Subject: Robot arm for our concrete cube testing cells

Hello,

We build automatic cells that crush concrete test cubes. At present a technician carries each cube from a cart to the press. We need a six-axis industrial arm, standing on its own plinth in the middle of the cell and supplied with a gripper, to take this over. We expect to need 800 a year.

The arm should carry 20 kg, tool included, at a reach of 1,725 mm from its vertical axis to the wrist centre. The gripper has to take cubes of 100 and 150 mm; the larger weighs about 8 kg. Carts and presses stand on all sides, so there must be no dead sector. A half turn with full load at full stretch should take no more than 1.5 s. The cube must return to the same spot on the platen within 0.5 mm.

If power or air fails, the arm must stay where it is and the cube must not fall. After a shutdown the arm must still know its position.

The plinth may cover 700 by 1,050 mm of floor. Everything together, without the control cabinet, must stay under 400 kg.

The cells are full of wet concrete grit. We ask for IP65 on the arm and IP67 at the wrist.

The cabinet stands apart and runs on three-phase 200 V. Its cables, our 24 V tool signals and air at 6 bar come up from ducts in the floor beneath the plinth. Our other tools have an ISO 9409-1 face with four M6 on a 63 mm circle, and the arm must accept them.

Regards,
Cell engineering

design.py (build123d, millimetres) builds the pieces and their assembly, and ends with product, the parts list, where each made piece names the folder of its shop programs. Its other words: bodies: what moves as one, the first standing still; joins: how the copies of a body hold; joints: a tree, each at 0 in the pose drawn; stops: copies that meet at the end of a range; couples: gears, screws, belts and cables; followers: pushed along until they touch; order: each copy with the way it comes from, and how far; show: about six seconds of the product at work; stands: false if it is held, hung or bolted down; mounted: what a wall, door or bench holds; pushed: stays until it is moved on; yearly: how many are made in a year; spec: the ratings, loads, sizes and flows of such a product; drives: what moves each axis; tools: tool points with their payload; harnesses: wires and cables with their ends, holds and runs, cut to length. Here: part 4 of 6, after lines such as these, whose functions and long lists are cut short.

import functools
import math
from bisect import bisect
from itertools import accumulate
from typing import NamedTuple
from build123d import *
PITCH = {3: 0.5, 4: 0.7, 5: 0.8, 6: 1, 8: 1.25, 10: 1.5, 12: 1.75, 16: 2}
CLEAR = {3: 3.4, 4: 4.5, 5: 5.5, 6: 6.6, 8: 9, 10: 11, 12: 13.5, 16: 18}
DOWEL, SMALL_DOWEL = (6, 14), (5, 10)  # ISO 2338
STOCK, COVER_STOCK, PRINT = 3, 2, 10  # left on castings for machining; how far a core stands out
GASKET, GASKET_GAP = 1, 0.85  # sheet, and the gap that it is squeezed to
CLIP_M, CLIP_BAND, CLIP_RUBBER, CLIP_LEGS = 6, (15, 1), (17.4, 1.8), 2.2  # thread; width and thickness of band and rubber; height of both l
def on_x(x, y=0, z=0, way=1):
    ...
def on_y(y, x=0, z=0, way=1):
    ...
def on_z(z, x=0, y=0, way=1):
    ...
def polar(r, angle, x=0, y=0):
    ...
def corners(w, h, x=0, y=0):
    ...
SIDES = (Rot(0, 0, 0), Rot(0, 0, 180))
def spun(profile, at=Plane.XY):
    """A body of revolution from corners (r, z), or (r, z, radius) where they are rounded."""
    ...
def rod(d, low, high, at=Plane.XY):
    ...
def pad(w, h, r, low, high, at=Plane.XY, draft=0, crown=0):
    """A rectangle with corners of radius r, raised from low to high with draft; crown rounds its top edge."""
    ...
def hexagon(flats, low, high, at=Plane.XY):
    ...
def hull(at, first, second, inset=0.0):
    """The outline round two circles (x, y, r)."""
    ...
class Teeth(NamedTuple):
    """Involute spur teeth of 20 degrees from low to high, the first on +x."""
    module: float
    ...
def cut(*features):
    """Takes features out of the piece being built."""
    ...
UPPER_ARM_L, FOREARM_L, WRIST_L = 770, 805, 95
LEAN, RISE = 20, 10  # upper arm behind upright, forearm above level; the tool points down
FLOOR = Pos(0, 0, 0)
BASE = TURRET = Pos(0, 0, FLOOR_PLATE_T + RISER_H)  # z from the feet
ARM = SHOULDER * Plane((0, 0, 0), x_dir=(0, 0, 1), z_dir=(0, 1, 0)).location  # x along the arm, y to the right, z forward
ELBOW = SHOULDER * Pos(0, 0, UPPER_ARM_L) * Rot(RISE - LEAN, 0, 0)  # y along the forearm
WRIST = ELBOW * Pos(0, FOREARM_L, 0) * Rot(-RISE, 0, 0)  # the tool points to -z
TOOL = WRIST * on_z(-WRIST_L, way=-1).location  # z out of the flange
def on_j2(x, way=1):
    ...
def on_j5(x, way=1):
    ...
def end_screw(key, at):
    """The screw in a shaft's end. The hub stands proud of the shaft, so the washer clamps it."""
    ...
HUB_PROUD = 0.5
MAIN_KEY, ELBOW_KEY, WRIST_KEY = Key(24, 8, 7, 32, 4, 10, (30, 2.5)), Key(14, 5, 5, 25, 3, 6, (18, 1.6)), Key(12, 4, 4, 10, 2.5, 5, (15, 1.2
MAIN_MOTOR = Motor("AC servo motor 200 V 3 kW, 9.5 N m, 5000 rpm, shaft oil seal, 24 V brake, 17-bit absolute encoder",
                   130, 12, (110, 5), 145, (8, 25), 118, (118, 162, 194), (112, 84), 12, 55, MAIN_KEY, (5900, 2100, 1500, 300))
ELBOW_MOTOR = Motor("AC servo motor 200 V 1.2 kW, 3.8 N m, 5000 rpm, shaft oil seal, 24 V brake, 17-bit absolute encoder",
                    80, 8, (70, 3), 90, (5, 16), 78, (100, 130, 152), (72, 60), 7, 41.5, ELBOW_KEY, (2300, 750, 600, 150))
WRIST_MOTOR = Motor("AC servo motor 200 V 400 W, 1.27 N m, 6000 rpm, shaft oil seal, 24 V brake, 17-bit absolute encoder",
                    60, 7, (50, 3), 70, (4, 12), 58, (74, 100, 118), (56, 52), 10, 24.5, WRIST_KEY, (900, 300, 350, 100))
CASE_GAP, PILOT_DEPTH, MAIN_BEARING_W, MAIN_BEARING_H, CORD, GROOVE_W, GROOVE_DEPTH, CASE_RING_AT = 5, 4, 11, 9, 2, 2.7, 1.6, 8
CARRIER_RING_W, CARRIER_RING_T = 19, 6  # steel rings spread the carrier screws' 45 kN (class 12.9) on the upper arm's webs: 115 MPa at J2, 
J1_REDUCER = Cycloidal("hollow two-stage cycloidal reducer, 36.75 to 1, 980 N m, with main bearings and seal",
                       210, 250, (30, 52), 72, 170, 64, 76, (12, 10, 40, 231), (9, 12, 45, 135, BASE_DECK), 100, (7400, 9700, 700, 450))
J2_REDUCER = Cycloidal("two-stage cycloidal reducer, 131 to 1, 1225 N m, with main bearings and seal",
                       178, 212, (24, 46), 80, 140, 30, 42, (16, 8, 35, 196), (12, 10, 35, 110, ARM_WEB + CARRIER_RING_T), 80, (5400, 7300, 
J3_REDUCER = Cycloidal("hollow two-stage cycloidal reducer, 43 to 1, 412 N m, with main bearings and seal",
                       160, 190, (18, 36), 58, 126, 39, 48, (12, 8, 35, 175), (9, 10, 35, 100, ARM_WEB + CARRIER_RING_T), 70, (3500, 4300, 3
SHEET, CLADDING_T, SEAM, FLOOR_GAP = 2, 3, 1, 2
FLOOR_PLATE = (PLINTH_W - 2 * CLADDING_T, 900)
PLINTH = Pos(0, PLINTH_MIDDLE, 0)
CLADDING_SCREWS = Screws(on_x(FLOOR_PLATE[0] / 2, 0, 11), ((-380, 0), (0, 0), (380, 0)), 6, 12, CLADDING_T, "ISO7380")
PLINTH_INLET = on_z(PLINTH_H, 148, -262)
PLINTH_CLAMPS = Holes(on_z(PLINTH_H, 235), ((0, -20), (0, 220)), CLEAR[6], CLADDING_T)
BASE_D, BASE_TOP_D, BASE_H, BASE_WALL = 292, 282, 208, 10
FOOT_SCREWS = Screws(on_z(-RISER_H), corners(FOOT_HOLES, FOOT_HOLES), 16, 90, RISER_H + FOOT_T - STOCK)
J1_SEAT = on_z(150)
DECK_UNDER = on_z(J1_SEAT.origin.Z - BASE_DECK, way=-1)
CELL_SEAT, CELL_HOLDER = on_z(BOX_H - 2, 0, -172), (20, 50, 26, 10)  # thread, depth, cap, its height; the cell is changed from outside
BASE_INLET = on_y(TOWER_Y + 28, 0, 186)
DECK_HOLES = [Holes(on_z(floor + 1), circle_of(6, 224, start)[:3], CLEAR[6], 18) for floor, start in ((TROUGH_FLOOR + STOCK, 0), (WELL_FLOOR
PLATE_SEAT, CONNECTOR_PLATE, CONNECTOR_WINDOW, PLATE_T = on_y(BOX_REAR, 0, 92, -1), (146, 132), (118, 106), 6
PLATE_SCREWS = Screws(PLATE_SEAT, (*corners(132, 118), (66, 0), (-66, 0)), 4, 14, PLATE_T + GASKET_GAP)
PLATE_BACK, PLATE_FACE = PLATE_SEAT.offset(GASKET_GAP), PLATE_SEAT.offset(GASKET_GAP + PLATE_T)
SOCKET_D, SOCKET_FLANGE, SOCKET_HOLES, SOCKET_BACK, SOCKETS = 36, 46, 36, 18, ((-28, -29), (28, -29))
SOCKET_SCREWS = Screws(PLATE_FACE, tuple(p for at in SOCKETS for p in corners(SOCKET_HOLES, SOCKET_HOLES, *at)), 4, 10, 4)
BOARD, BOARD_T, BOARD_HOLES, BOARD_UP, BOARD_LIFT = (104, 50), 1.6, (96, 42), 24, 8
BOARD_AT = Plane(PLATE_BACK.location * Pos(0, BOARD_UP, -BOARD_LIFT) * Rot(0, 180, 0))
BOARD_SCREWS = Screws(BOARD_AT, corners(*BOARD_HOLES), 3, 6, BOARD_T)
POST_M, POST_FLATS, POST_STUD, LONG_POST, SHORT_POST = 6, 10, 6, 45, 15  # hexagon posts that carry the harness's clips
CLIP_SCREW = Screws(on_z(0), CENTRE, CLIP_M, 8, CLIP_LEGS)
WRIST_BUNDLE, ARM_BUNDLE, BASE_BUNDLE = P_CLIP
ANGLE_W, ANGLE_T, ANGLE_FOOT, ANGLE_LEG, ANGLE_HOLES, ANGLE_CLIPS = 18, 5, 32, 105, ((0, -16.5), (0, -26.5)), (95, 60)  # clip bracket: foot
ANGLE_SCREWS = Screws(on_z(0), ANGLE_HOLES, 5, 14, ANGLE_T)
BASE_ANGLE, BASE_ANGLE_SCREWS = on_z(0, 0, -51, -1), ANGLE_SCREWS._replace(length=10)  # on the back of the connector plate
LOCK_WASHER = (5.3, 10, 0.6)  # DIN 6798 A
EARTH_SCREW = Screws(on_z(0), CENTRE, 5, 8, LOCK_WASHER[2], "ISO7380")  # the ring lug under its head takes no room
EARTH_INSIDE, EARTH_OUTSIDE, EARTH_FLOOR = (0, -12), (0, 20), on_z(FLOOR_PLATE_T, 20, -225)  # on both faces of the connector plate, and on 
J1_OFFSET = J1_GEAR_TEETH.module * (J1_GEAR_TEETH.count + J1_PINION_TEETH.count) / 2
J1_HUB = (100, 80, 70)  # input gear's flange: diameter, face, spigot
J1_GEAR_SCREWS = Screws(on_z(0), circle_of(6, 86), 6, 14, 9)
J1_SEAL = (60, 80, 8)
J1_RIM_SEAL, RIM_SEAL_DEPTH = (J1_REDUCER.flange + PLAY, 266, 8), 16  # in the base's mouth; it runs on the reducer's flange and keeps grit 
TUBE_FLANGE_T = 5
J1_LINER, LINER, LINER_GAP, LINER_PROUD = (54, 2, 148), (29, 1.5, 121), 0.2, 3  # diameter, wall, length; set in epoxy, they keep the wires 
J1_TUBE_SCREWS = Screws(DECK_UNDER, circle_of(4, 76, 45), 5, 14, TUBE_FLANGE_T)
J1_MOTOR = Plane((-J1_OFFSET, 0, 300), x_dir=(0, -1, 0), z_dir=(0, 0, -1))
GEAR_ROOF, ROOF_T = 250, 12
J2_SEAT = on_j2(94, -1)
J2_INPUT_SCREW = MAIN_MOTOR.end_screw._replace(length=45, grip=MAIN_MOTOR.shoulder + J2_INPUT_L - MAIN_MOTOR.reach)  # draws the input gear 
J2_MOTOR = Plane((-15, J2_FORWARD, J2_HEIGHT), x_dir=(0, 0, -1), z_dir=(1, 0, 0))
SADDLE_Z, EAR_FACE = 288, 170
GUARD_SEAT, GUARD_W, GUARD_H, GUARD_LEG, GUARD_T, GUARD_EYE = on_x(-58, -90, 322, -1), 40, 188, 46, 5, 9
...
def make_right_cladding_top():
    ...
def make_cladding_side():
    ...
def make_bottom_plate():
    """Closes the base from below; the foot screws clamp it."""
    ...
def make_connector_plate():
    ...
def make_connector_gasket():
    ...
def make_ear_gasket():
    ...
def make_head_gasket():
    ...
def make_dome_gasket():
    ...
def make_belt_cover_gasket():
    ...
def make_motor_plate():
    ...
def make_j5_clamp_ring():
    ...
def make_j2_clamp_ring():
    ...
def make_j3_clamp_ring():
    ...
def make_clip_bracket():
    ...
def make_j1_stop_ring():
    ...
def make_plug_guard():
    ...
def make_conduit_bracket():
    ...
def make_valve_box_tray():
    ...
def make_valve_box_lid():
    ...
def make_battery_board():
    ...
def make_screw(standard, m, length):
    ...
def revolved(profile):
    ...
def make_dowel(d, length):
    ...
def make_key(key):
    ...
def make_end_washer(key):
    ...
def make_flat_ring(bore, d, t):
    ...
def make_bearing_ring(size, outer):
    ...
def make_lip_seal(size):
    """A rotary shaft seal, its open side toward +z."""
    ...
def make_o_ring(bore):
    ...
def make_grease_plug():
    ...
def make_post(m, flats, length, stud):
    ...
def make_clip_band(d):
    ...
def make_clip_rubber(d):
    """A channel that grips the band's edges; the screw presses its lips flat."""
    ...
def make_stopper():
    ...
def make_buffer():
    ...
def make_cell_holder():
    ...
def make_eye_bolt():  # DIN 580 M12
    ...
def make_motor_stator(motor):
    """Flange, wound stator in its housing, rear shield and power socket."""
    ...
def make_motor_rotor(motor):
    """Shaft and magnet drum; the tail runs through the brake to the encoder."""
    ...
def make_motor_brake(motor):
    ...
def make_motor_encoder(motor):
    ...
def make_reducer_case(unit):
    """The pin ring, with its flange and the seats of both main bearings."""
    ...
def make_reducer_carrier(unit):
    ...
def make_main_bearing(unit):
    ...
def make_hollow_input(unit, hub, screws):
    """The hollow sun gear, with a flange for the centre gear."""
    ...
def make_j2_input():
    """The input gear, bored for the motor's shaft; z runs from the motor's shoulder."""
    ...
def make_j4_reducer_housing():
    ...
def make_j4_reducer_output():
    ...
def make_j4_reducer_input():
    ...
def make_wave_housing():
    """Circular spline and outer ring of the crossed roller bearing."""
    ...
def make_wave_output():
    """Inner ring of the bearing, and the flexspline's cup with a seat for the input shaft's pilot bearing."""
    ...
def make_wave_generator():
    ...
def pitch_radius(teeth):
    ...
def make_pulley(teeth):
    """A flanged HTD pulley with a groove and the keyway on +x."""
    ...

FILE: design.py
class Belt(NamedTuple):
    """A toothed belt from the motor's pulley at the origin to the small pulley at x = centres."""
    teeth: int
    driver: int
    centres: float

    @property
    def slope(self):
        return math.asin((pitch_radius(self.driver) - pitch_radius(SMALL_PULLEY)) / self.centres)

    @property
    def phases(self):
        """Where each pulley has a groove, in degrees from +x."""
        top = math.pi / 2 - self.slope
        return math.degrees(top), math.degrees(top + self.centres * math.cos(self.slope) % BELT_PITCH / pitch_radius(SMALL_PULLEY))

    def point(self, s, h):
        """s along the pitch line, clockwise from the top of the motor's pulley, and h outside it."""
        r1, r2, a = pitch_radius(self.driver), pitch_radius(SMALL_PULLEY), self.slope
        run, wrap = self.centres * math.cos(a), r2 * (math.pi - 2 * a)
        if 0 <= s < run:
            return (r1 + h) * math.sin(a) + s * math.cos(a), (r1 + h) * math.cos(a) - s * math.sin(a)
        if run <= s < run + wrap:
            return polar(r2 + h, 90 - math.degrees(a + (s - run) / r2), self.centres)
        if run + wrap <= s < 2 * run + wrap:
            x, y = self.point(2 * run + wrap - s - 1e-9, h)
            return x, -y
        return polar(r1 + h, 90 - math.degrees(a + (s - self.teeth * BELT_PITCH * (s > 0)) / r1))


BELTS = Belt(J5_BELT, LARGE_PULLEY, J5_CENTRES), Belt(J6_BELT, SMALL_PULLEY, J6_CENTRES)


def make_belt(belt):
    tooth = [(-u, d) for u, d in BELT_TOOTH[::-1]] + BELT_TOOTH
    with BuildPart() as part:
        back = hull(Plane.XY, (0, 0, pitch_radius(belt.driver)), (belt.centres, 0, pitch_radius(SMALL_PULLEY)), -BELT_BACK)
        inside = Wire.make_polygon([belt.point(k * BELT_PITCH + u, -BELT_LAND - d) for k in range(belt.teeth) for u, d in tooth])
        extrude(Face(back, [inside]), amount=BELT_W, dir=(0, 0, 1))
    return part.part

def make_mitre_gear():
    """Straight bevel gear of 45 degrees; its teeth point to the apex on the axis."""
    r = BEVEL_MODULE * BEVEL_TEETH / 2
    cone, root, apex = r * math.sqrt(2), 1.25 * BEVEL_MODULE / math.sqrt(2), Vector(0, 0, BEVEL_APEX)
    form, toe = Teeth(BEVEL_MODULE, BEVEL_TEETH * math.sqrt(2), 0, 0), 1 - BEVEL_FACE / cone
    back = Plane((0, 0, BEVEL_APEX - 2 * r), x_dir=(1, 0, 1), z_dir=(-1, 0, 1))
    radii = [cone + BEVEL_MODULE * k for k in (-1.5, -0.8, -0.35, 0.1, 0.55, 1)]
    heel = [back.from_local_coords(polar(v, side * (form.half_angle(v) - 0.04))) for side in (-1, 1) for v in radii[::-side]]
    tooth = Solid.make_loft([Wire.make_polygon(heel), Wire.make_polygon([apex + (p - apex) * toe for p in heel])], ruled=True)
    with BuildPart() as gear:
        add(spun([(0, 0), (SHAFT_COLLAR / 2 + 0.25, 0), (SHAFT_COLLAR / 2 + 0.25, PULLEY_NOSE), (BEVEL_HUB / 2, PULLEY_NOSE), (BEVEL_HUB / 2, BEVEL_APEX - r - 4),
                  (r - root, BEVEL_APEX - r - root - 0.2), ((r - root) * toe - 0.4, BEVEL_L), (0, BEVEL_L)]))
        with PolarLocations(0, BEVEL_TEETH):
            add(tooth)
        add([rod(WRIST_KEY.shaft, 0, BEVEL_L), WRIST_KEY.way(BEVEL_L)], mode=Mode.SUBTRACT)
    return gear.part


def make_panel_socket():
    with BuildPart() as socket:
        add([pad(SOCKET_FLANGE, SOCKET_FLANGE, 4, 0, SOCKET_SCREWS.grip), rod(SOCKET_D, -SOCKET_BACK, 22)])
        add(rod(SOCKET_D - 5, 8, 22), mode=Mode.SUBTRACT)
        with Locations(*corners(SOCKET_HOLES, SOCKET_HOLES)):
            Hole(CLEAR[4] / 2)
    return socket.part


def make_fitting(size):
    """A cable gland or conduit fitting: thread below z = 0, then hexagon and cap."""
    thread, flats, bore, length = size
    with BuildPart() as fitting:
        add([rod(thread, -FITTING_THREAD, 0), hexagon(flats, 0, 8), spun([(0, 8), (flats / 2 - 0.5, 8), (flats / 2 - 0.5, length, 2.5), (0, length)])])
        add([rod(min(bore, thread - 6), -FITTING_THREAD, length), rod(bore, 4, length)], mode=Mode.SUBTRACT)
    return fitting.part


def make_nut(m, flats, height=LOCK_NUT_T):
    with BuildPart() as nut:
        add(hexagon(flats, 0, height))
        Hole(m / 2)
    return nut.part


def make_clinch_nut(m):
    """Its knurled shank, below z = 0, bites into the sheet."""
    hole, d, h = CLINCH_NUT[m]
    shank = (hole + CLINCH_BITE) / 2
    return revolved([(m / 2, -CLINCH_SHANK), (shank, -CLINCH_SHANK), (shank, 0), (d / 2, 0), (d / 2, h), (m / 2, h)])


def make_conduit_holder(bore, height):
    """A ring on a stem with a stud; the conduit runs along x."""
    with BuildPart() as holder:
        add([rod(POST_M, -HOLDER_STUD, 0), hexagon(14, 0, height - bore / 2), rod(bore + 8, -9, 9, on_x(0, 0, height))])
        add(rod(bore, -10, 10, on_x(0, 0, height)), mode=Mode.SUBTRACT)
    return holder.part


def make_outlet_socket():
    with BuildPart() as socket:
        add([pad(*OUTLET, 7, 0, OUTLET_SCREWS.grip), pad(OUTLET_WINDOW[0] - 2, OUTLET_WINDOW[1] + 4, 6, 0, 12)])
        cut(OUTLET_SCREWS.within(OUTLET_SEAT).clear(), ARM_POSTS)
    return socket.part


def make_outlet_plug():
    with BuildPart() as plug:
        add([pad(OUTLET_WINDOW[0], OUTLET_WINDOW[1] + 10, 8, 12, OUTLET_AXIS + 22, crown=6), rod(LARGE_FITTING[1] - 3, 20, OUTLET_NOSE, on_x(0, 0, OUTLET_AXIS))])
        add(rod(LARGE_FITTING[2], OUTLET_THROAT, OUTLET_NOSE, on_x(0, 0, OUTLET_AXIS)), mode=Mode.SUBTRACT)
    return plug.part


def make_gripper_body():
    w, d, h = GRIPPER
    with BuildPart() as gripper:
        add([pad(w, d, 2, ADAPTER_T, ADAPTER_T + h), pad(w, ADAPTER[1], 6, ADAPTER_T, ADAPTER_T + GRIPPER_FOOT)])
        for side in SIDES:
            for y, z in PISTONS:
                axis = Plane(side * on_x(0, y, z).location)
                add([rod(PISTON_D, -w / 2, PISTON_END, axis), rod(PISTON_ROD, PISTON_END, w / 2, axis)], mode=Mode.SUBTRACT)
            add(rod(RACK_D, -w / 2, w / 2, Plane(side * RACK_AT.location)), mode=Mode.SUBTRACT)
        add(pad(12, 22, 3, -10, 0, Plane(SWITCH_PORT.location * Pos(0, -5))))  # the socket of its switches
        cut(GRIPPER_SCREWS.clear(), CHECK_VALVE_SCREWS)
    return gripper.part


def make_check_valve():
    with BuildPart() as valve:
        add(pad(*CHECK_VALVE[:2], 2, 0, CHECK_VALVE[2]))
        add([pad(10, 14, 3, -12, 0, Plane(port.location * Pos(0, 2))) for port in AIR_PORTS])  # push-in elbows
        cut(CHECK_VALVE_SCREWS.within(CHECK_VALVE_AT).clear())
    return valve.part


def make_gripper_jaw():
    with BuildPart() as jaw:
        add(pad(GRIPPER[1], JAW_H, 4, JAW_OPEN, JAW_OPEN + JAW_T, on_x(0, 0, PISTON_Z)))
        for y, z in PISTONS:
            add([rod(PISTON_D - 0.06, PISTON_END - PISTON_L, PISTON_END, on_x(0, y, z)), rod(PISTON_ROD - 0.06, PISTON_END, JAW_OPEN, on_x(0, y, z))])
        add(rod(RACK_D - 0.06, -7, JAW_OPEN, RACK_AT))
        add(rod(RACK_D + 0.6, -JAW_OPEN - JAW_T, -JAW_OPEN, Plane(SIDES[1] * RACK_AT.location)), mode=Mode.SUBTRACT)  # lets the other jaw's rack pass
        cut(FINGER_SCREWS)
    return jaw.part


def make_finger_pad():
    with BuildPart() as grip:
        with BuildSketch():
            RectangleRounded(*PAD, 7)
        extrude(amount=PAD_T)
    return grip.part


def make_valve():
    w, d, h = VALVE
    with BuildPart() as valve:
        add([pad(w / 2, d, 1, 0, h), pad(w, d - 2, 3, 3, h - 2)])  # spool block between two coils
        add([rod(10, -12, 0, at) for at in VALVE_PORTS])
        cut(VALVE_SCREWS.within(VALVE_AT).clear())
    return valve.part


def make_terminal_strip():
    with BuildPart() as strip:
        add(pad(*STRIP[:2], 1, 0, STRIP[2]))
        with Locations(on_z(STRIP[2])), GridLocations(STRIP_PITCH, 12, 6, 2):
            Hole(2, 4)
        cut(STRIP_SCREWS.within(STRIP_AT).clear())
    return strip.part


# ================================================================ where the pieces sit
def at(link, plane, turn=0):
    return link * plane.location * Rot(0, 0, turn)


def up(place, z):
    return place * Pos(0, 0, z)


FLIP = Rot(180, 0, 0)
SIDE_PLATES = [at(ELBOW, plane) for plane in MOTOR_PLATES_AT]
J3_PLATE_AT = at(ELBOW, J3_MOTOR)
MOTORS = [at(TURRET, J1_MOTOR), at(TURRET, J2_MOTOR), at(ELBOW, J3_MOTOR, 90), at(ELBOW, J4_MOTOR), at(ELBOW, J5_MOTOR), at(ELBOW, J6_MOTOR)]
MOTOR_TYPES = [MAIN_MOTOR, MAIN_MOTOR, ELBOW_MOTOR, WRIST_MOTOR, WRIST_MOTOR, WRIST_MOTOR]
MOTOR_NAMES = [("Main", 1), ("Main", 2), ("Elbow", 1), ("Wrist", 1), ("Wrist", 2), ("Wrist", 3)]
ROTORS = [at(TURRET, on_z(J1_MOTOR.origin.Z, -J1_OFFSET, 0, -1), 180), MOTORS[1], J3_PLATE_AT * Rot(0, 0, 180 / J3_PINION_TEETH.count),  # each pinion faces a tooth with a gap
          at(ELBOW, on_y(NOSE_FACE, J4_MOTOR_X, J4_MOTOR_Z), 180 - J4_BEARING + 180 / J4_PINION_TEETH.count),
          *[plate * Rot(0, 0, belt.phases[0]) for plate, belt in zip(SIDE_PLATES, BELTS)]]
J1_UNIT, J2_UNIT, J3_UNIT, J4_UNIT, J5_UNIT, J6_UNIT = at(TURRET, J1_SEAT), at(TURRET, J2_SEAT), at(ELBOW, J3_SEAT), at(ELBOW, J4_SEAT), at(ELBOW, J5_SEAT), at(WRIST, J6_SEAT)
J4_INPUT_AT = J4_UNIT * Rot(0, 0, -J4_BEARING)
J1_GEAR_AT, J3_GEAR_AT, J5_OUTPUT_AT = up(J1_UNIT, J1_HUB[1]), up(J3_UNIT, J3_HUB[1]), at(WRIST, on_x(J5_OUTPUT))
J5_SHAFT_AT = up(J5_UNIT, WAVE_FLOOR - PILOT_BEARING[2]) * Rot(0, 0, BELTS[0].phases[1])
CROSS_SHAFT_AT = at(ELBOW, on_j5(BEVEL_L - BEVEL_APEX - HUB_PROUD, -1), BELTS[1].phases[1])
J6_SHAFT_AT = up(J6_UNIT, WAVE_GENERATOR[0]) * Rot(0, 0, BELTS[1].phases[1] - RISE - 90 + 180 / BEVEL_TEETH)
WRIST_ENDS = [*[up(rotor, WRIST_MOTOR.reach) for rotor in ROTORS[3:]], up(J5_SHAFT_AT, J5_SHAFT.length),  # shaft ends that clamp a hub
              up(CROSS_SHAFT_AT, CROSS_SHAFT.length), CROSS_SHAFT_AT * FLIP, up(J6_SHAFT_AT, J6_SHAFT.length), J6_SHAFT_AT * FLIP]
WRIST_KEYS = [*[at(rotor, WRIST_KEY.floor(WRIST_MOTOR.key_z)) for rotor in ROTORS[3:]],
              *[at(place, cuts[seat].at) for place, cuts in ((J5_SHAFT_AT, J5_SHAFT_CUTS), (CROSS_SHAFT_AT, CROSS_SHAFT_CUTS), (J6_SHAFT_AT, J6_SHAFT_CUTS))
                for seat in ("First key seat", "Second key seat")]]
TRUNNION_PLACE, J6_SLEEVE_AT = at(WRIST, TRUNNION_AT), up(J6_UNIT, WAVE_FACES[1] - WAVE_RECESS)
SHAFT_BEARINGS = [up(at(ELBOW, J5_CAP_AT), J5_CAP.inside[1][1]), TRUNNION_PLACE, up(TRUNNION_PLACE, TRUNNION.inside[1][1] + BEARING_FLOAT),
                  up(J6_SLEEVE_AT, 1), up(J6_SLEEVE_AT, J6_SLEEVE.inside[1][1])]
SEAL_SLEEVES = [up(SHAFT_BEARINGS[0], -SEAL_SLEEVE.length), up(SHAFT_BEARINGS[2], SHAFT_BEARING[2])]
SHAFT_SEALS = [up(at(ELBOW, J5_CAP_AT), SHAFT_SEAL[2]) * FLIP, up(TRUNNION_PLACE, TRUNNION.length) * FLIP]
TUBES = [up(at(BASE, DECK_UNDER), TUBE_FLANGE_T) * FLIP, up(at(ARM, J3_TUBE_SCREWS.at), TUBE_FLANGE_T) * FLIP, at(ELBOW, on_y(NOSE_FACE))]
SLIDER, J3_STRIKER_PLACE, CHECK_VALVE_PLACE = at(BASE, J1_TROUGH.at.offset(SLIDER_LIFT)), at(ELBOW, J3_STRIKER_AT), at(TOOL, CHECK_VALVE_AT)
STOP_PADS = [at(J3_STRIKER_PLACE, seat) for seat in STOP_PAD_SEATS]
J2_RING_AT, J3_RING_AT = [at(ARM, ARM_CUTS[f"{axis} ring seat"].at) for axis in ("J2", "J3")]
EAR_PLACE, VALVE_BOX_AT, OUTLET_AT, GUIDE = at(TURRET, EAR_AT), at(ELBOW, BOX_AT), at(ARM, OUTLET_SEAT), at(ELBOW, BRACKET_SEAT) * Pos(*GUIDE_AT, PLATE_T) * Rot(0, 0, 90)
ANGLES = [at(at(BASE, PLATE_BACK), BASE_ANGLE), at(EAR_PLACE, EAR_ANGLE), at(ELBOW, ELBOW_ANGLE)]
OUTLET_POSTS = [place * Rot(0, 0, -90) for place in ARM_POSTS.places(OUTLET_AT)]
LONG_POSTS = [OUTLET_POSTS[0], SIDE_PLATES[1] * Pos(*FORK_POST) * FLIP * Rot(0, 0, FORK_CLIP_RISE - 90)]
SHORT_POSTS = [*[at(EAR_PLACE, on_z(EAR_PADS, *p), EAR_SLANT + turn) for p, turn in zip(EAR_POSTS, (-90, 90))], OUTLET_POSTS[1], at(J3_RING_AT, on_z(CARRIER_RING_T, *HEAD_POST), 90)]
CLIP_SIZES = {"Large": BASE_BUNDLE, "Medium": ARM_BUNDLE, "Small": WRIST_BUNDLE}
CLIPS = {  # the hold: its clip's size and number, the body that it moves with, and where it is screwed; silicone tape builds each bundle up to a tight fit
    "base": ("Large", 1, "base", at(ANGLES[0], ANGLE_SEATS[0].offset(-ANGLE_T)) * FLIP),
    "turret": ("Medium", 1, "turret", at(ANGLES[1], ANGLE_SEATS[1])),
    "ear": ("Medium", 2, "turret", up(SHORT_POSTS[0], SHORT_POST)),
    "arm": ("Medium", 3, "upper arm", up(LONG_POSTS[0], LONG_POST)),
    "head": ("Medium", 4, "upper arm", up(SHORT_POSTS[3], SHORT_POST)),
    "elbow": ("Medium", 5, "elbow", at(ANGLES[2], ANGLE_SEATS[0])),
    "nose": ("Small", 1, "elbow", at(ELBOW, NOSE_CLIP)),
    "fork": ("Small", 2, "forearm", up(LONG_POSTS[1], LONG_POST)),
    "tool turret": ("Medium", 6, "turret", at(ANGLES[1], ANGLE_SEATS[0], 180)),
    "tool ear": ("Medium", 7, "turret", up(SHORT_POSTS[1], SHORT_POST)),
    "tool arm": ("Medium", 8, "upper arm", up(SHORT_POSTS[2], SHORT_POST)),
}
CLIP_PLACES = {size: [place for kind, _, _, place in CLIPS.values() if kind == size] for size in CLIP_SIZES}
CLAMPS = [*[place * Rot(0, 0, 90) for place in PLINTH_CLAMPS.places(FLOOR)], at(ARM, HOLDER_SEAT) * Rot(0, 0, HOLDER_TURN)]
HOSE_CLAMPS = [at(TOOL, HOSE_SEAT, 90), at(WRIST, WRIST_CLAMP_SEAT)]
CLINCH_NUTS = [place * FLIP for holes in TRAY_NUT_HOLES for place in holes.places(VALVE_BOX_AT, -SHEET)]
STOPPERS = [*DECK_HOLES[0].places(BASE, -STOCK - 2), *DECK_HOLES[1].places(BASE, -2), *ELBOW_CUTS["Fixture holes"].places(ELBOW, -STOCK - 1)]
EARTHS = [at(BASE, PLATE_BACK) * Pos(*EARTH_INSIDE) * FLIP, at(BASE, PLATE_FACE) * Pos(*EARTH_OUTSIDE), at(PLINTH, EARTH_FLOOR), at(ARM, EARTH_ARM)]
LARGE_FITTINGS = [at(FLOOR, PLINTH_INLET), at(VALVE_BOX_AT, BOX_INLET), at(BASE, BASE_INLET)]
PLUGS = [at(BASE, BASE_PLUG), *[at(TURRET, mouth) for mouth, _ in TURRET_PLUGS.values()], *[at(ELBOW, mouth) for mouth, _ in ELBOW_PLUGS.values()],
         *[at(WRIST, mouth) for mouth, _ in WRIST_PLUGS.values()], *[at(ELBOW, mouth) for mouth, _ in GEAR_CASE_PLUGS.values()]]
DOWELS = [*J1_REDUCER.dowel.places(J1_UNIT), *EAR_DOWELS.places(EAR_PLACE), *J2_REDUCER.dowel.places(at(ARM, J2_CARRIER)), *J3_REDUCER.dowel.places(at(ARM, J3_CARRIER)),
          *GEAR_CASE_DOWELS.places(ELBOW), *NECK_DOWELS.places(ELBOW), *ADAPTER_DOWEL.places(TOOL), *ROOT_DOWEL.places(ELBOW)]

SCREW_SETS = {  # name: the body that it moves with, the set, and where it is used
    "Foot screw": ("base", FOOT_SCREWS, BASE),
    "Cladding screw": ("base", CLADDING_SCREWS, *[PLINTH * side for side in SIDES]),
    "Connector plate screw": ("base", PLATE_SCREWS, BASE),
    "Socket screw": ("base", SOCKET_SCREWS, BASE),
    "Earth screw": (None, EARTH_SCREW, *EARTHS),
    "Board screw": ("base", BOARD_SCREWS, BASE),
    "J1 carrier screw": ("base", J1_REDUCER.carrier_screws, J1_UNIT),
    "J1 buffer screw": ("base", J1_BUFFER_SCREWS, BASE),
    "Base bracket screw": ("base", BASE_ANGLE_SCREWS, ANGLES[0]),
    "J1 tube screw": ("base", J1_TUBE_SCREWS, BASE),
    "J1 gear screw": ("J1 centre gear", J1_GEAR_SCREWS, J1_GEAR_AT),
    "J1 pinion screw": ("J1 rotor", MAIN_MOTOR.end_screw, ROTORS[0]),
    "J1 case screw": ("turret", J1_CASE_SCREWS, J1_UNIT),
    "J1 striker screw": ("turret", J1_STRIKER_SCREWS, J1_UNIT),
    "J1 motor screw": ("turret", MAIN_MOTOR.screws, MOTORS[0]),
    "J2 case screw": ("turret", J2_REDUCER.case_screws, J2_UNIT),
    "J2 input screw": ("J2 rotor", J2_INPUT_SCREW, ROTORS[1]),
    "J2 motor screw": ("turret", MAIN_MOTOR.screws, MOTORS[1]),
    "Ear screw": ("turret", EAR_SCREWS, EAR_PLACE),
    "Ear bracket screw": ("turret", ANGLE_SCREWS, at(EAR_PLACE, EAR_ANGLE_SEAT)),
    "Ear cover screw": ("turret", EAR_COVER_SCREWS, at(TURRET, EAR_COVER_AT)),
    "Guard screw": ("turret", GUARD_SCREWS, TURRET),
    "J2 carrier screw": ("upper arm", J2_REDUCER.carrier_screws, at(ARM, J2_CARRIER)),
    "J3 carrier screw": ("upper arm", J3_REDUCER.carrier_screws, at(ARM, J3_CARRIER)),
    "J3 tube screw": ("upper arm", J3_TUBE_SCREWS, ARM),
    "Head cover screw": ("upper arm", HEAD_COVER_SCREWS, at(ARM, HEAD_COVER_AT)),
    "Outlet screw": ("upper arm", OUTLET_SCREWS, ARM),
    "J3 gear screw": ("J3 centre gear", J3_GEAR_SCREWS, J3_GEAR_AT),
    "J3 pinion screw": ("J3 rotor", ELBOW_MOTOR.end_screw, ROTORS[2]),
    "J3 case screw": ("elbow", J3_REDUCER.case_screws, J3_UNIT),
    "J3 striker screw": ("elbow", J3_STRIKER_SCREWS, J3_STRIKER_PLACE),
    "Stop pad screw": ("elbow", STOP_PAD_SCREW, *STOP_PADS),
    "Elbow bracket screw": ("elbow", ANGLE_SCREWS, ANGLES[2]),
    "J4 tube screw": ("elbow", J4_TUBE_SCREWS, ELBOW),
    "J3 motor screw": ("elbow", ELBOW_MOTOR.screws, MOTORS[2]),
    "J3 plate screw": ("elbow", J3_PLATE_SCREWS, J3_PLATE_AT),
    "Dome screw": ("elbow", DOME_SCREWS, at(ELBOW, DOME_AT)),
    "Gear case screw": ("elbow", GEAR_CASE_SCREWS, ELBOW),

    "J4 reducer screw": ("elbow", J4_UNIT_SCREWS, J4_UNIT),
    "J4 motor screw": ("elbow", WRIST_MOTOR.screws, MOTORS[3]),
    "Valve box screw": ("elbow", BOX_SCREWS, VALVE_BOX_AT),
    "Lid screw": ("elbow", LID_SCREWS, *[VALVE_BOX_AT * side for side in SIDES]),
    "Valve screw": ("elbow", VALVE_SCREWS, VALVE_BOX_AT),
    "Terminal strip screw": ("elbow", STRIP_SCREWS, VALVE_BOX_AT),
    "J4 gear screw": ("J4 gear", J4_GEAR_SCREWS, at(J4_INPUT_AT, J4_GEAR_AT)),
    "J4 output screw": ("forearm", J4_OUTPUT_SCREWS, J4_UNIT),
    "Forearm screw": ("forearm", ROOT_SCREWS, ELBOW),
    "Neck screw": ("forearm", NECK_SCREWS, ELBOW),
    "J5 motor screw": ("forearm", WRIST_MOTOR.screws, MOTORS[4]),
    "J6 motor screw": ("forearm", WRIST_MOTOR.screws, MOTORS[5]),
    "J5 tension screw": ("forearm", MOTOR_PLATE_SCREWS, SIDE_PLATES[0]),
    "J6 tension screw": ("forearm", MOTOR_PLATE_SCREWS, SIDE_PLATES[1]),
    "J5 reducer screw": ("forearm", J5_UNIT_SCREWS, ELBOW),
    "Belt cover screw": ("forearm", BELT_COVER_SCREWS, *[at(ELBOW, plane) for plane in BELT_COVERS_AT]),
    "Bracket screw": ("forearm", BRACKET_SCREWS, ELBOW),
    "J5 output screw": ("wrist", J5_OUTPUT_SCREWS, J5_OUTPUT_AT),
    "Trunnion screw": ("wrist", TRUNNION_SCREWS, TRUNNION_PLACE),
    "J6 reducer screw": ("wrist", J6_UNIT_SCREWS, WRIST),
    "Flange screw": ("tool", FLANGE_SCREWS, J6_UNIT),
    "Adapter screw": ("tool", ADAPTER_SCREWS, TOOL),
    "Gripper screw": ("tool", GRIPPER_SCREWS, TOOL),
    "Check valve screw": ("tool", CHECK_VALVE_SCREWS, TOOL),
    "Right finger screw": ("right jaw", FINGER_SCREWS, TOOL * SIDES[0]),
    "Left finger screw": ("left jaw", FINGER_SCREWS, TOOL * SIDES[1]),
    "Hub screw": (None, end_screw(WRIST_KEY, Plane.XY), *WRIST_ENDS),
    "Clip screw": (None, CLIP_SCREW, *[place for *_, place in CLIPS.values()]),
}


def screws(name):
    _, group, *links = SCREW_SETS[name]
    return [place * make_screw(group.head, group.m, group.length) for link in links for place in group.places(link)]


def copies(piece, places):
    return [place * piece for place in places]


def cycloidal_rings(unit, place):
    return [up(place, unit.faces[1] + CASE_RING_AT) * make_o_ring(unit.body - 2 * GROOVE_DEPTH), up(place, GROOVE_DEPTH - CORD / 2) * make_o_ring(unit.face_ring)]


if __name__ == "__main__":
    j1_rings, j2_rings, j3_rings = cycloidal_rings(J1_REDUCER, J1_UNIT), cycloidal_rings(J2_REDUCER, J2_UNIT), cycloidal_rings(J3_REDUCER, J3_UNIT)
    assembly = Compound(children=[
        PLINTH * make_floor_plate(),  # Floor plate-1
        *copies(make_riser(), FOOT_SCREWS.tapped().places(BASE)),  # Riser
        up(BASE, -SHEET) * make_bottom_plate(),  # Bottom plate-1
        FLOOR * make_right_cladding_top(),  # Right cladding top-1
        FLOOR * make_left_cladding_top(),  # Left cladding top-1
        *copies(make_cladding_side(), [at(PLINTH * side, on_x(FLOOR_PLATE[0] / 2)) for side in SIDES]),  # Cladding side
        BASE * make_base(),  # Base-1
        at(BASE, PLATE_SEAT) * make_connector_gasket(),  # Connector gasket-1
        at(BASE, PLATE_BACK) * make_connector_plate(),  # Connector plate-1
        at(BASE, PLATE_FACE) * Pos(*SOCKETS[0]) * make_panel_socket(),  # Motor socket-1
        at(BASE, PLATE_FACE) * Pos(*SOCKETS[1]) * make_panel_socket(),  # Signal socket-1
        *copies(make_post(3, 5.5, BOARD_LIFT, PLATE_T), BOARD_SCREWS.tapped().places(BASE, -BOARD_LIFT)),  # Board standoff
        at(BASE, BOARD_AT) * make_battery_board(),  # Battery board-1
        at(BASE, CELL_SEAT) * make_cell_holder(),  # Cell holder-1
        SLIDER * make_j1_stop_slider(),  # J1 stop slider-1
        at(BASE, STOP_RING_AT) * make_j1_stop_ring(),  # J1 stop ring-1
        at(BASE, on_z(BASE_H - RIM_SEAL_DEPTH)) * make_lip_seal(J1_RIM_SEAL),  # J1 rim seal-1
        at(J1_UNIT, J1_STRIKER_AT) * make_j1_striker(),  # J1 striker-1
        *copies(make_j1_buffer(), [at(BASE, seat) for seat in J1_BUFFER_SEATS]),  # J1 buffer
        J3_STRIKER_PLACE * make_j3_striker(),  # J3 striker-1
        *copies(make_stop_pad(), STOP_PADS),  # Stop pad
        TUBES[0] * make_j1_cable_tube(),  # J1 cable tube-1
        up(TUBES[0], -LINER_PROUD) * make_large_liner(),  # Large liner-1
        *copies(make_small_liner(), [up(tube, -LINER_PROUD) for tube in TUBES[1:]]),  # Small liner
        up(TUBES[1], -LINER_MOUTH.length) * make_liner_mouth(),  # Liner mouth-1
        J1_UNIT * make_reducer_case(J1_REDUCER),  # J1 reducer case-1
        J1_UNIT * make_reducer_carrier(J1_REDUCER),  # J1 reducer carrier-1
        J1_UNIT * make_hollow_input(J1_REDUCER, J1_HUB, J1_GEAR_SCREWS),  # J1 reducer input-1
        *copies(make_main_bearing(J1_REDUCER), [up(J1_UNIT, z) for z in J1_REDUCER.bearings]),  # J1 main bearing
        j1_rings[0],  # J1 case O-ring-1
        j1_rings[1],  # J1 face O-ring-1
        J1_GEAR_AT * make_j1_centre_gear(),  # J1 centre gear-1
        up(ROTORS[0], MAIN_MOTOR.shoulder) * make_j1_pinion(),  # J1 pinion-1
        up(ROTORS[0], MAIN_MOTOR.reach + HUB_PROUD) * make_end_washer(MAIN_KEY),  # J1 pinion washer-1
        at(TURRET, on_z(GEAR_ROOF + J1_SEAL[2] + 0.5, way=-1)) * make_lip_seal(J1_SEAL),  # J1 shaft seal-1
        TURRET * make_turret(),  # Turret-1
        *copies(make_motor_stator(MAIN_MOTOR), MOTORS[:2]),  # Main motor
        *copies(make_motor_rotor(MAIN_MOTOR), ROTORS[:2]),  # Main motor rotor
        *copies(make_motor_brake(MAIN_MOTOR), MOTORS[:2]),  # Main motor brake
        *copies(make_motor_encoder(MAIN_MOTOR), MOTORS[:2]),  # Main motor encoder
        *copies(make_key(MAIN_KEY), [at(rotor, MAIN_KEY.floor(MAIN_MOTOR.key_z)) for rotor in ROTORS[:2]]),  # Main key
        at(TURRET, GUARD_SEAT) * make_plug_guard(),  # Plug guard-1
        *copies(make_fitting(GLAND), [at(TURRET, plane) for plane in TURRET_GLANDS]),  # Cable gland
        *copies(make_buffer(), [at(TURRET, seat) for seat in BUFFER_SEATS]),  # J2 buffer
        EAR_PLACE * make_harness_ear(),  # Harness ear-1
        at(TURRET, on_j2(EAR_FACE, -1)) * make_flat_ring(*DUST_RING),  # J2 dust ring-1
        up(EAR_PLACE, EAR_DEPTH) * make_ear_gasket(),  # Ear gasket-1
        at(TURRET, EAR_COVER_AT) * make_ear_cover(),  # Ear cover-1
        J2_UNIT * make_reducer_case(J2_REDUCER),  # J2 reducer case-1
        at(ARM, J2_CARRIER) * make_reducer_carrier(J2_REDUCER),  # J2 reducer carrier-1
        up(ROTORS[1], MAIN_MOTOR.shoulder) * make_j2_input(),  # J2 reducer input-1
        *copies(make_main_bearing(J2_REDUCER), [up(J2_UNIT, z) for z in J2_REDUCER.bearings]),  # J2 main bearing
        j2_rings[0],  # J2 case O-ring-1
        j2_rings[1],  # J2 face O-ring-1
        ARM * make_upper_arm(),  # Upper arm-1
        J2_RING_AT * make_j2_clamp_ring(),  # J2 clamp ring-1
        J3_RING_AT * make_j3_clamp_ring(),  # J3 clamp ring-1
        up(at(ARM, HEAD_COVER_AT), -GASKET_GAP) * make_head_gasket(),  # Head gasket-1
        at(ARM, HEAD_COVER_AT) * make_head_cover(),  # Head cover-1
        OUTLET_AT * make_outlet_socket(),  # Outlet socket-1
        OUTLET_AT * make_outlet_plug(),  # Outlet plug-1
        *copies(make_conduit_holder(LARGE_FITTING[2], HOLDER_H), CLAMPS),  # Conduit clamp
        *copies(make_nut(POST_M, POST_FLATS, 5.2), [up(place, -CLADDING_T) * FLIP for place in CLAMPS[:2]]),  # Clamp nut
        TUBES[1] * make_j3_cable_tube(),  # J3 cable tube-1
        J3_UNIT * make_reducer_case(J3_REDUCER),  # J3 reducer case-1
        at(ARM, J3_CARRIER) * make_reducer_carrier(J3_REDUCER),  # J3 reducer carrier-1
        J3_UNIT * make_hollow_input(J3_REDUCER, J3_HUB, J3_GEAR_SCREWS),  # J3 reducer input-1
        *copies(make_main_bearing(J3_REDUCER), [up(J3_UNIT, z) for z in J3_REDUCER.bearings]),  # J3 main bearing
        j3_rings[0],  # J3 case O-ring-1
        j3_rings[1],  # J3 face O-ring-1
        J3_GEAR_AT * make_j3_centre_gear(),  # J3 centre gear-1
        at(ELBOW, on_x(J3_FLOOR - TUBE_SEAL[2] - 0.5)) * make_lip_seal(TUBE_SEAL),  # J3 shaft seal-1
        ELBOW * make_elbow_housing(),  # Elbow housing-1
        at(ELBOW, RIM) * make_dome_gasket(),  # Dome gasket-1
        at(ELBOW, DOME_AT) * make_elbow_dome(),  # Elbow dome-1
        at(ELBOW, EYE_SEAT, 40) * make_eye_bolt(),  # Eye bolt-1
        J3_PLATE_AT * make_j3_motor_plate(),  # J3 motor plate-1
        MOTORS[2] * make_motor_stator(ELBOW_MOTOR),  # Elbow motor-1
        ROTORS[2] * make_motor_rotor(ELBOW_MOTOR),  # Elbow motor rotor-1
        MOTORS[2] * make_motor_brake(ELBOW_MOTOR),  # Elbow motor brake-1
        MOTORS[2] * make_motor_encoder(ELBOW_MOTOR),  # Elbow motor encoder-1
        at(ROTORS[2], ELBOW_KEY.floor(ELBOW_MOTOR.key_z)) * make_key(ELBOW_KEY),  # Elbow key-1
        up(ROTORS[2], ELBOW_MOTOR.shoulder) * make_j3_pinion(),  # J3 pinion-1
        up(ROTORS[2], ELBOW_MOTOR.reach + HUB_PROUD) * make_end_washer(ELBOW_KEY),  # J3 pinion washer-1
        ELBOW * make_j4_gear_case(),  # J4 gear case-1
        TUBES[2] * make_j4_cable_tube(),  # J4 cable tube-1
        J4_UNIT * make_j4_reducer_housing(),  # J4 reducer housing-1
        J4_UNIT * make_j4_reducer_output(),  # J4 reducer output-1
        J4_INPUT_AT * make_j4_reducer_input(),  # J4 reducer input-1
        at(J4_INPUT_AT, J4_GEAR_AT) * make_j4_gear(),  # J4 gear-1
        up(ROTORS[3], WRIST_MOTOR.shoulder) * make_j4_pinion(),  # J4 pinion-1
        *copies(make_motor_stator(WRIST_MOTOR), MOTORS[3:]),  # Wrist motor
        *copies(make_motor_rotor(WRIST_MOTOR), ROTORS[3:]),  # Wrist motor rotor
        *copies(make_motor_brake(WRIST_MOTOR), MOTORS[3:]),  # Wrist motor brake
        *copies(make_motor_encoder(WRIST_MOTOR), MOTORS[3:]),  # Wrist motor encoder
        *copies(make_key(WRIST_KEY), WRIST_KEYS),  # Wrist key
        *copies(make_end_washer(WRIST_KEY), [up(end, HUB_PROUD) for end in WRIST_ENDS]),  # Hub washer
        at(ELBOW, FOREARM_HUB_AT) * make_forearm_hub(),  # Forearm hub-1
        up(at(ELBOW, FOREARM_HUB_AT), FOREARM_HUB.inside[1][1]) * FLIP * make_lip_seal(TUBE_SEAL),  # J4 shaft seal-1
        ELBOW * make_forearm(),  # Forearm-1
        ELBOW * make_wrist_fork(),  # Wrist fork-1
        *copies(make_motor_plate(), SIDE_PLATES),  # Motor plate
        up(WRIST_ENDS[1], HUB_PROUD - PULLEY_L) * make_pulley(LARGE_PULLEY),  # Large pulley-1
        *copies(make_pulley(SMALL_PULLEY), [up(end, HUB_PROUD - PULLEY_L) for end in WRIST_ENDS[2:5]]),  # Small pulley
        up(SIDE_PLATES[0], BELT_LIFT) * make_belt(BELTS[0]),  # J5 belt-1
        up(SIDE_PLATES[1], BELT_LIFT) * make_belt(BELTS[1]),  # J6 belt-1
        *copies(make_belt_cover_gasket(), [up(at(ELBOW, plane), -GASKET_GAP) for plane in BELT_COVERS_AT]),  # Belt cover gasket
        *copies(make_belt_cover(), [at(ELBOW, plane) for plane in BELT_COVERS_AT]),  # Belt cover
        at(ELBOW, BRACKET_SEAT) * make_conduit_bracket(),  # Conduit bracket-1
        GUIDE * make_conduit_holder(SMALL_FITTING[2], GUIDE_H),  # Conduit guide-1
        *copies(make_wave_housing(), [J5_UNIT, J6_UNIT]),  # Wrist reducer housing
        *copies(make_wave_output(), [J5_OUTPUT_AT, J6_UNIT]),  # Wrist reducer output
        *copies(make_wave_generator(), [up(J5_SHAFT_AT, J5_SHAFT.outside[2][1]), up(J6_SHAFT_AT, -HUB_PROUD)]),  # Wave generator
        at(ELBOW, J5_CAP_AT) * make_j5_bearing_cap(),  # J5 bearing cap-1
        J5_SHAFT_AT * make_j5_shaft(),  # J5 shaft-1
        J5_SHAFT_AT * make_bearing_ring(PILOT_BEARING, True),  # Pilot bearing outer ring-1
        J5_SHAFT_AT * make_bearing_ring(PILOT_BEARING, False),  # Pilot bearing inner ring-1
        *copies(make_seal_sleeve(), SEAL_SLEEVES),  # Seal sleeve
        *copies(make_lip_seal(SHAFT_SEAL), SHAFT_SEALS),  # Input shaft seal
        up(J5_OUTPUT_AT, -J5_OUTPUT_SCREWS.grip) * make_j5_clamp_ring(),  # J5 clamp ring-1
        *copies(make_bearing_ring(SHAFT_BEARING, True), SHAFT_BEARINGS),  # Shaft bearing outer ring
        *copies(make_bearing_ring(SHAFT_BEARING, False), SHAFT_BEARINGS),  # Shaft bearing inner ring
        at(ELBOW, WRIST_BEARING_AT) * make_bearing_ring(WRIST_BEARING, True),  # Wrist bearing outer ring-1
        at(ELBOW, WRIST_BEARING_AT) * make_bearing_ring(WRIST_BEARING, False),  # Wrist bearing inner ring-1
        up(at(ELBOW, WRIST_BEARING_AT), -WRIST_SEAL[2] - BEARING_FLOAT) * make_lip_seal(WRIST_SEAL),  # Wrist shaft seal-1
        WRIST * make_wrist_housing(),  # Wrist housing-1
        TRUNNION_PLACE * make_trunnion(),  # Trunnion-1
        CROSS_SHAFT_AT * make_cross_shaft(),  # Cross shaft-1
        up(SHAFT_BEARINGS[3], SHAFT_BEARING[2]) * make_j6_shaft_spacer(),  # J6 shaft spacer-1
        *copies(make_mitre_gear(), [up(end, HUB_PROUD - BEVEL_L) for end in WRIST_ENDS[5:7]]),  # Mitre gear
        J6_SLEEVE_AT * make_j6_bearing_sleeve(),  # J6 bearing sleeve-1
        J6_SHAFT_AT * make_j6_shaft(),  # J6 shaft-1
        up(WRIST, -WRIST_L) * make_tool_flange(),  # Tool flange-1
        TOOL * make_gripper_adapter(),  # Gripper adapter-1
        *copies(make_conduit_holder(HOSE_BORE, HOSE_CLAMP_H), HOSE_CLAMPS),  # Hose clamp
        TOOL * make_gripper_body(),  # Gripper body-1
        CHECK_VALVE_PLACE * make_check_valve(),  # Check valve-1
        *copies(make_gripper_jaw(), [TOOL * side for side in SIDES]),  # Gripper jaw
        *copies(make_finger(), [at(TOOL * side, FINGER_AT) for side in SIDES]),  # Finger
        *copies(make_finger_pad(), [at(TOOL * side, PAD_AT) for side in SIDES]),  # Finger pad
        VALVE_BOX_AT * make_valve_box_tray(),  # Valve box tray-1
        *copies(make_clinch_nut(STRIP_SCREWS.m), CLINCH_NUTS[:2]),  # Small clinch nut
        *copies(make_clinch_nut(VALVE_SCREWS.m), CLINCH_NUTS[2:]),  # Clinch nut
        VALVE_BOX_AT * make_valve_box_lid(),  # Valve box lid-1
        at(VALVE_BOX_AT, VALVE_AT) * make_valve(),  # Solenoid valve-1
        at(VALVE_BOX_AT, STRIP_AT) * make_terminal_strip(),  # Terminal strip-1
        *copies(make_fitting(LARGE_FITTING), LARGE_FITTINGS),  # Large conduit fitting
        *copies(make_nut(*LARGE_FITTING[:2]), [up(place, -t) * FLIP for place, t in zip(LARGE_FITTINGS, (CLADDING_T, SHEET))]),  # Large lock nut
        at(VALVE_BOX_AT, BOX_OUTLET) * make_fitting(SMALL_FITTING),  # Small conduit fitting-1
        up(at(VALVE_BOX_AT, BOX_OUTLET), -SHEET) * FLIP * make_nut(*SMALL_FITTING[:2]),  # Small lock nut-1
        *copies(make_post(POST_M, POST_FLATS, LONG_POST, POST_STUD), LONG_POSTS),  # Long clip post
        *copies(make_post(POST_M, POST_FLATS, SHORT_POST, POST_STUD), SHORT_POSTS),  # Short clip post
        *copies(make_clip_bracket(), ANGLES),  # Clip bracket
        *copies(make_clip_band(BASE_BUNDLE), CLIP_PLACES["Large"]),  # Large clip
        *copies(make_clip_rubber(BASE_BUNDLE), CLIP_PLACES["Large"]),  # Large clip liner
        *copies(make_clip_band(ARM_BUNDLE), CLIP_PLACES["Medium"]),  # Medium clip

        *copies(make_clip_rubber(ARM_BUNDLE), CLIP_PLACES["Medium"]),  # Medium clip liner
        *copies(make_clip_band(WRIST_BUNDLE), CLIP_PLACES["Small"]),  # Small clip
        *copies(make_clip_rubber(WRIST_BUNDLE), CLIP_PLACES["Small"]),  # Small clip liner
        *copies(make_grease_plug(), PLUGS),  # Grease plug
        *copies(make_stopper(), STOPPERS),  # Hole stopper
        *copies(make_dowel(*DOWEL), DOWELS),  # Dowel
        *copies(make_dowel(*SMALL_DOWEL), [*WAVE_DOWELS.places(J5_OUTPUT_AT), *WAVE_DOWELS.places(J6_UNIT)]),  # Small dowel
        *screws("Foot screw"),  # Foot screw
        *screws("Cladding screw"),  # Cladding screw
        *screws("Connector plate screw"),  # Connector plate screw
        *screws("Socket screw"),  # Socket screw
        *copies(make_flat_ring(*LOCK_WASHER), EARTHS),  # Earth lock washer
        *screws("Earth screw"),  # Earth screw
        *screws("Board screw"),  # Board screw
        *screws("J1 carrier screw"),  # J1 carrier screw
        *screws("J1 tube screw"),  # J1 tube screw
        *screws("J1 gear screw"),  # J1 gear screw
        *screws("J1 pinion screw"),  # J1 pinion screw
        *screws("J1 case screw"),  # J1 case screw
        *screws("J1 striker screw"),  # J1 striker screw
        *screws("J1 motor screw"),  # J1 motor screw
        *screws("J2 case screw"),  # J2 case screw
        *screws("J2 motor screw"),  # J2 motor screw
        *screws("J2 input screw"),  # J2 input screw
        *screws("Ear screw"),  # Ear screw
        *screws("Ear cover screw"),  # Ear cover screw
        *screws("Guard screw"),  # Guard screw
        *screws("J2 carrier screw"),  # J2 carrier screw
        *screws("J3 carrier screw"),  # J3 carrier screw
        *screws("J3 tube screw"),  # J3 tube screw
        *screws("Head cover screw"),  # Head cover screw
        *screws("Outlet screw"),  # Outlet screw
        *screws("J3 gear screw"),  # J3 gear screw
        *screws("J3 pinion screw"),  # J3 pinion screw
        *screws("J3 case screw"),  # J3 case screw
        *screws("J3 striker screw"),  # J3 striker screw
        *screws("J3 motor screw"),  # J3 motor screw
        *screws("J3 plate screw"),  # J3 plate screw
        *screws("Dome screw"),  # Dome screw
        *screws("Gear case screw"),  # Gear case screw
        *screws("J4 reducer screw"),  # J4 reducer screw
        *screws("J4 motor screw"),  # J4 motor screw
        *screws("Valve box screw"),  # Valve box screw
        *screws("Lid screw"),  # Lid screw
        *screws("Valve screw"),  # Valve screw
        *screws("Terminal strip screw"),  # Terminal strip screw
        *screws("J4 gear screw"),  # J4 gear screw
        *screws("J4 output screw"),  # J4 output screw
        *screws("Forearm screw"),  # Forearm screw
        *screws("Neck screw"),  # Neck screw
        *screws("J5 motor screw"),  # J5 motor screw
        *screws("J6 motor screw"),  # J6 motor screw
        *screws("J5 tension screw"),  # J5 tension screw
        *screws("J6 tension screw"),  # J6 tension screw
        *screws("J5 reducer screw"),  # J5 reducer screw
        *screws("Belt cover screw"),  # Belt cover screw
        *screws("Bracket screw"),  # Bracket screw
        *screws("J5 output screw"),  # J5 output screw
        *screws("Trunnion screw"),  # Trunnion screw
        *screws("J6 reducer screw"),  # J6 reducer screw
        *screws("Flange screw"),  # Flange screw
        *screws("Adapter screw"),  # Adapter screw
        *screws("Gripper screw"),  # Gripper screw
        *screws("Check valve screw"),  # Check valve screw
        *screws("Right finger screw"),  # Right finger screw
        *screws("Left finger screw"),  # Left finger screw
        *screws("Hub screw"),  # Hub screw
        *screws("J1 buffer screw"),  # J1 buffer screw
        *screws("Stop pad screw"),  # Stop pad screw
        *screws("J4 tube screw"),  # J4 tube screw
        *screws("Base bracket screw"),  # Base bracket screw
        *screws("Ear bracket screw"),  # Ear bracket screw
        *screws("Elbow bracket screw"),  # Elbow bracket screw
        *screws("Clip screw"),  # Clip screw
    ])


# ================================================================ the product
CREAM, WHITE = "#e9eddc paint", "#f0f0ec paint"


def made(material, finish, *names):
    return {name: {"folder": name.lower().replace(" ", "_"), "material": material, "finish": finish} for name in names}


def bought(name, material, finish, grams, *threads, **more):
    return {"bought": name, "material": material, "finish": finish, "grams": grams, **({"threads": list(threads)} if threads else {}), **more}


def thread(male, d, low, high, pitch=0):
    return {"male": male, "d": d, "pitch": pitch or PITCH[d], "from": [0, 0, high], "to": [0, 0, low]}


def motor_pieces(size, motor):
    return {f"{size} motor": bought(motor.name, "steel", "black paint", motor.grams[0]),
            f"{size} motor rotor": bought(motor.name, "steel", "bright steel", motor.grams[1], *motor.end_screw.threads()),
            f"{size} motor brake": bought(motor.name, "steel", "black paint", motor.grams[2]),
            f"{size} motor encoder": bought(motor.name, "aluminium", "black plastic", motor.grams[3])}


def reducer_pieces(axis, unit, *input_threads):
    return {f"{axis} reducer case": bought(unit.name, "alloy steel", "grey steel", unit.grams[0]),
            f"{axis} reducer carrier": bought(unit.name, "alloy steel", "bright steel", unit.grams[1], *unit.carrier_screws.threads()),
            f"{axis} reducer input": bought(unit.name, "alloy steel", "bright steel", unit.grams[2], *input_threads),
            f"{axis} main bearing": bought(unit.name, "bearing steel", "ground steel", unit.grams[3]),
            f"{axis} case O-ring": bought(unit.name, "rubber NBR", "black rubber", 2),
            f"{axis} face O-ring": bought(unit.name, "rubber NBR", "black rubber", 1)}


def seal_piece(size, grams):
    return bought("rotary shaft seal {} x {} x {}, type A, nbr".format(*size), "rubber NBR", "black rubber", grams)


def key_piece(key):
    return bought(f"parallel key DIN 6885 A {key.w} x {key.h} x {key.length}", "steel C45", "bright steel", round(key.w * key.h * key.length * 0.0075, 1))


def washer_piece(key):
    return bought(f"large washer ISO 7093 M{key.screw}", "steel", "zinc steel", round(key.washer[0] ** 2 * key.washer[1] * 0.0054, 1))


def post_piece(m, length, stud, grams):
    return bought(f"hexagon standoff M{m} x {length}, male-female", "steel", "zinc steel", grams, thread(True, m, -stud, 0), thread(False, m, length - 2 * m, length))


def clip_pieces(size, band_grams, rubber_grams):
    name = f"DIN 3016 cable clip {CLIP_SIZES[size]} x {CLIP_BAND[0]}, steel with an oil-proof CR lining, for M{CLIP_M}"
    return {f"{size} clip": bought(name, "steel", "zinc steel", band_grams), f"{size} clip liner": bought(name, "rubber", "black rubber", rubber_grams)}


def fitting_piece(kind, size, grams):
    return bought(f"{kind} M{size[0]} x 1.5", "PA6", "black plastic", grams, thread(True, size[0], -FITTING_THREAD, 0, FITTING_PITCH))


def clinch_piece(m, grams):
    return bought(f"self-clinching nut S-M{m}-2, knurled shank", "steel", "zinc steel", grams, thread(False, m, -CLINCH_SHANK, CLINCH_NUT[m][2]))


def nut_piece(size, grams):
    return bought(f"gland lock nut M{size[0]} x 1.5", "PA6", "black plastic", grams, thread(False, size[0], 0, LOCK_NUT_T, FITTING_PITCH))


J4_REDUCER = "strain wave reducer, hollow unit 32, 50 to 1, 76 N m, bore 36"
WRIST_REDUCER = "strain wave reducer, high-torque cup unit 20 with crossed roller bearing (J5: 100 to 1, 52 N m; J6: 50 to 1, 33 N m)"
GRIPPER_UNIT = "wide parallel air gripper, twin 40 mm cylinders, synchronised by a rack and pinion set, stroke 86, closing with 1270 N at 6 bar, with two reed switches"
OUTLET_UNIT = "modular connector with side-entry hood, 6 contacts and one air coupling"
THIN_BEARING = "thin section bearing 60 x 78 x 10, radial, 11.4 kN"
STUD = thread(True, POST_M, -HOLDER_STUD, 0)

PIECES = {
    **made("ductile iron", CREAM, "Base", "Turret"),
    **made("aluminium A356", CREAM, "Harness ear", "Ear cover", "Upper arm", "Head cover", "Elbow housing", "Elbow dome", "J4 gear case", "Forearm",
           "Wrist fork", "Belt cover", "Wrist housing"),
    **made("aluminium 6061-T6", CREAM, "Forearm hub"),
    **made("aluminium 6061-T6", "aluminium", "J3 motor plate", "J5 bearing cap", "J6 bearing sleeve", "Gripper adapter", "Finger"),
    **made("case-hardening steel 16MnCr5", "bright steel", "J1 centre gear", "J1 pinion", "J3 centre gear", "J3 pinion"),
    **made("alloy steel 42CrMo4", "bright steel", "J4 gear", "J4 pinion", "J5 shaft", "Cross shaft", "J6 shaft", "Trunnion", "Tool flange"),
    **made("alloy steel 42CrMo4", "zinc steel", "J1 striker", "J3 striker"),
    **made("steel C45", "bright steel", "J1 cable tube", "J3 cable tube", "J4 cable tube", "J6 shaft spacer", "J5 clamp ring"),
    **made("bearing steel 100Cr6", "ground steel", "Seal sleeve"),
    **made("PA6", "white plastic", "Large liner", "Small liner"),
    **made("mild steel S235", "grey paint", "Floor plate"),
    **made("mild steel S235", "zinc steel", "Riser", "Bottom plate", "Motor plate", "Connector plate"),
    **made("structural steel S355", "zinc steel", "J1 stop slider", "J1 stop ring"),
    **made("steel DC01", WHITE, "Right cladding top", "Left cladding top", "Cladding side"),
    **made("steel DC01", CREAM, "Valve box tray", "Valve box lid"),
    **made("mild steel S235", CREAM, "Plug guard", "Conduit bracket"),
    **made("rubber NBR", "black rubber", "Connector gasket", "Ear gasket", "Head gasket", "Dome gasket", "Belt cover gasket", "Finger pad"),
    **made("TPU", "black plastic", "Stop pad"),
    **made("FR4", "green plastic", "Battery board"),
    **made("TPU", "black plastic", "J1 buffer"),
    **made("steel C45", "bright steel", "J2 clamp ring", "J3 clamp ring"),
    **made("mild steel S235", "zinc steel", "Clip bracket"),
    **made("PA6", "white plastic", "Liner mouth"),
    **motor_pieces("Main", MAIN_MOTOR), **motor_pieces("Elbow", ELBOW_MOTOR), **motor_pieces("Wrist", WRIST_MOTOR),
    **reducer_pieces("J1", J1_REDUCER, *J1_GEAR_SCREWS.on(on_z(J1_HUB[1])).threads()),
    **reducer_pieces("J2", J2_REDUCER),
    **reducer_pieces("J3", J3_REDUCER, *J3_GEAR_SCREWS.on(on_z(J3_HUB[1])).threads()),
    "J4 reducer housing": bought(J4_REDUCER, "alloy steel", "grey steel", 3060),
    "J4 reducer output": bought(J4_REDUCER, "bearing steel", "bright steel", 900, *J4_OUTPUT_SCREWS.threads()),
    "J4 reducer input": bought(J4_REDUCER, "alloy steel", "bright steel", 400, *J4_GEAR_SCREWS.on(J4_GEAR_AT).threads()),
    "Wrist reducer housing": bought(WRIST_REDUCER, "alloy steel", "blackened steel", 520),
    "Wrist reducer output": bought(WRIST_REDUCER, "bearing steel", "bright steel", 310, *J5_OUTPUT_SCREWS.threads()),
    "Wave generator": bought(WRIST_REDUCER, "alloy steel", "bright steel", 150),
    "Shaft bearing outer ring": {"bought": "BEARING 6901"},  # 2RS, greased for life
    "Shaft bearing inner ring": {"bought": "BEARING 6901"},
    "Pilot bearing outer ring": {"bought": "BEARING 688"},
    "Pilot bearing inner ring": {"bought": "BEARING 688"},
    "Wrist bearing outer ring": bought(THIN_BEARING, "bearing steel", "ground steel", 60),
    "Wrist bearing inner ring": bought(THIN_BEARING, "bearing steel", "ground steel", 43),
    "J1 rim seal": bought("lip seal 250 x 266 x 8, turned to size, nbr", "rubber NBR", "black rubber", 35),
    "J1 shaft seal": seal_piece(J1_SEAL, 39), "J3 shaft seal": seal_piece(TUBE_SEAL, 12), "J4 shaft seal": seal_piece(TUBE_SEAL, 12),
    "Wrist shaft seal": seal_piece(WRIST_SEAL, 11), "Input shaft seal": seal_piece(SHAFT_SEAL, 1.5),
    "Main key": key_piece(MAIN_KEY), "Elbow key": key_piece(ELBOW_KEY), "Wrist key": key_piece(WRIST_KEY),
    "J1 pinion washer": washer_piece(MAIN_KEY), "J3 pinion washer": washer_piece(ELBOW_KEY), "Hub washer": washer_piece(WRIST_KEY),
    "Large pulley": bought(f"timing pulley HTD 5M, {LARGE_PULLEY} teeth, 9 mm belt, bore 12, keyway", "aluminium", "aluminium", 58),
    "Small pulley": bought(f"timing pulley HTD 5M, {SMALL_PULLEY} teeth, 9 mm belt, bore 12, keyway", "aluminium", "aluminium", 35),
    **{f"{axis} belt": bought(f"timing belt round-tooth 5 mm, 9 wide, endless, {belt.teeth * BELT_PITCH} long, {belt.teeth} teeth", "rubber", "black rubber",
                              round(0.16 * belt.teeth), flexible=True) for axis, belt in zip(("J5", "J6"), BELTS)},
    "Mitre gear": bought("mitre bevel gear, module 1.5, 20 teeth, hardened, bore 12, keyway", "alloy steel", "blackened steel", 42),
    "Motor socket": bought("circular flange socket, 250 V, 9 crimp contacts of 25 A and 28 of 10 A", "aluminium", "nickel", 110),
    "Signal socket": bought("circular flange socket, 16 crimp contacts, screened", "aluminium", "nickel", 90),
    "Board standoff": post_piece(3, BOARD_LIFT, PLATE_T, 1.5),
    "Long clip post": post_piece(POST_M, LONG_POST, POST_STUD, 29), "Short clip post": post_piece(POST_M, SHORT_POST, POST_STUD, 9),
    **clip_pieces("Large", 12.8, 2.5), **clip_pieces("Medium", 10.1, 1.8), **clip_pieces("Small", 8.4, 1.3),
    "Cable gland": fitting_piece("cable gland with a sealing insert for two cables, of 11.5 and 4,", GLAND, 18),
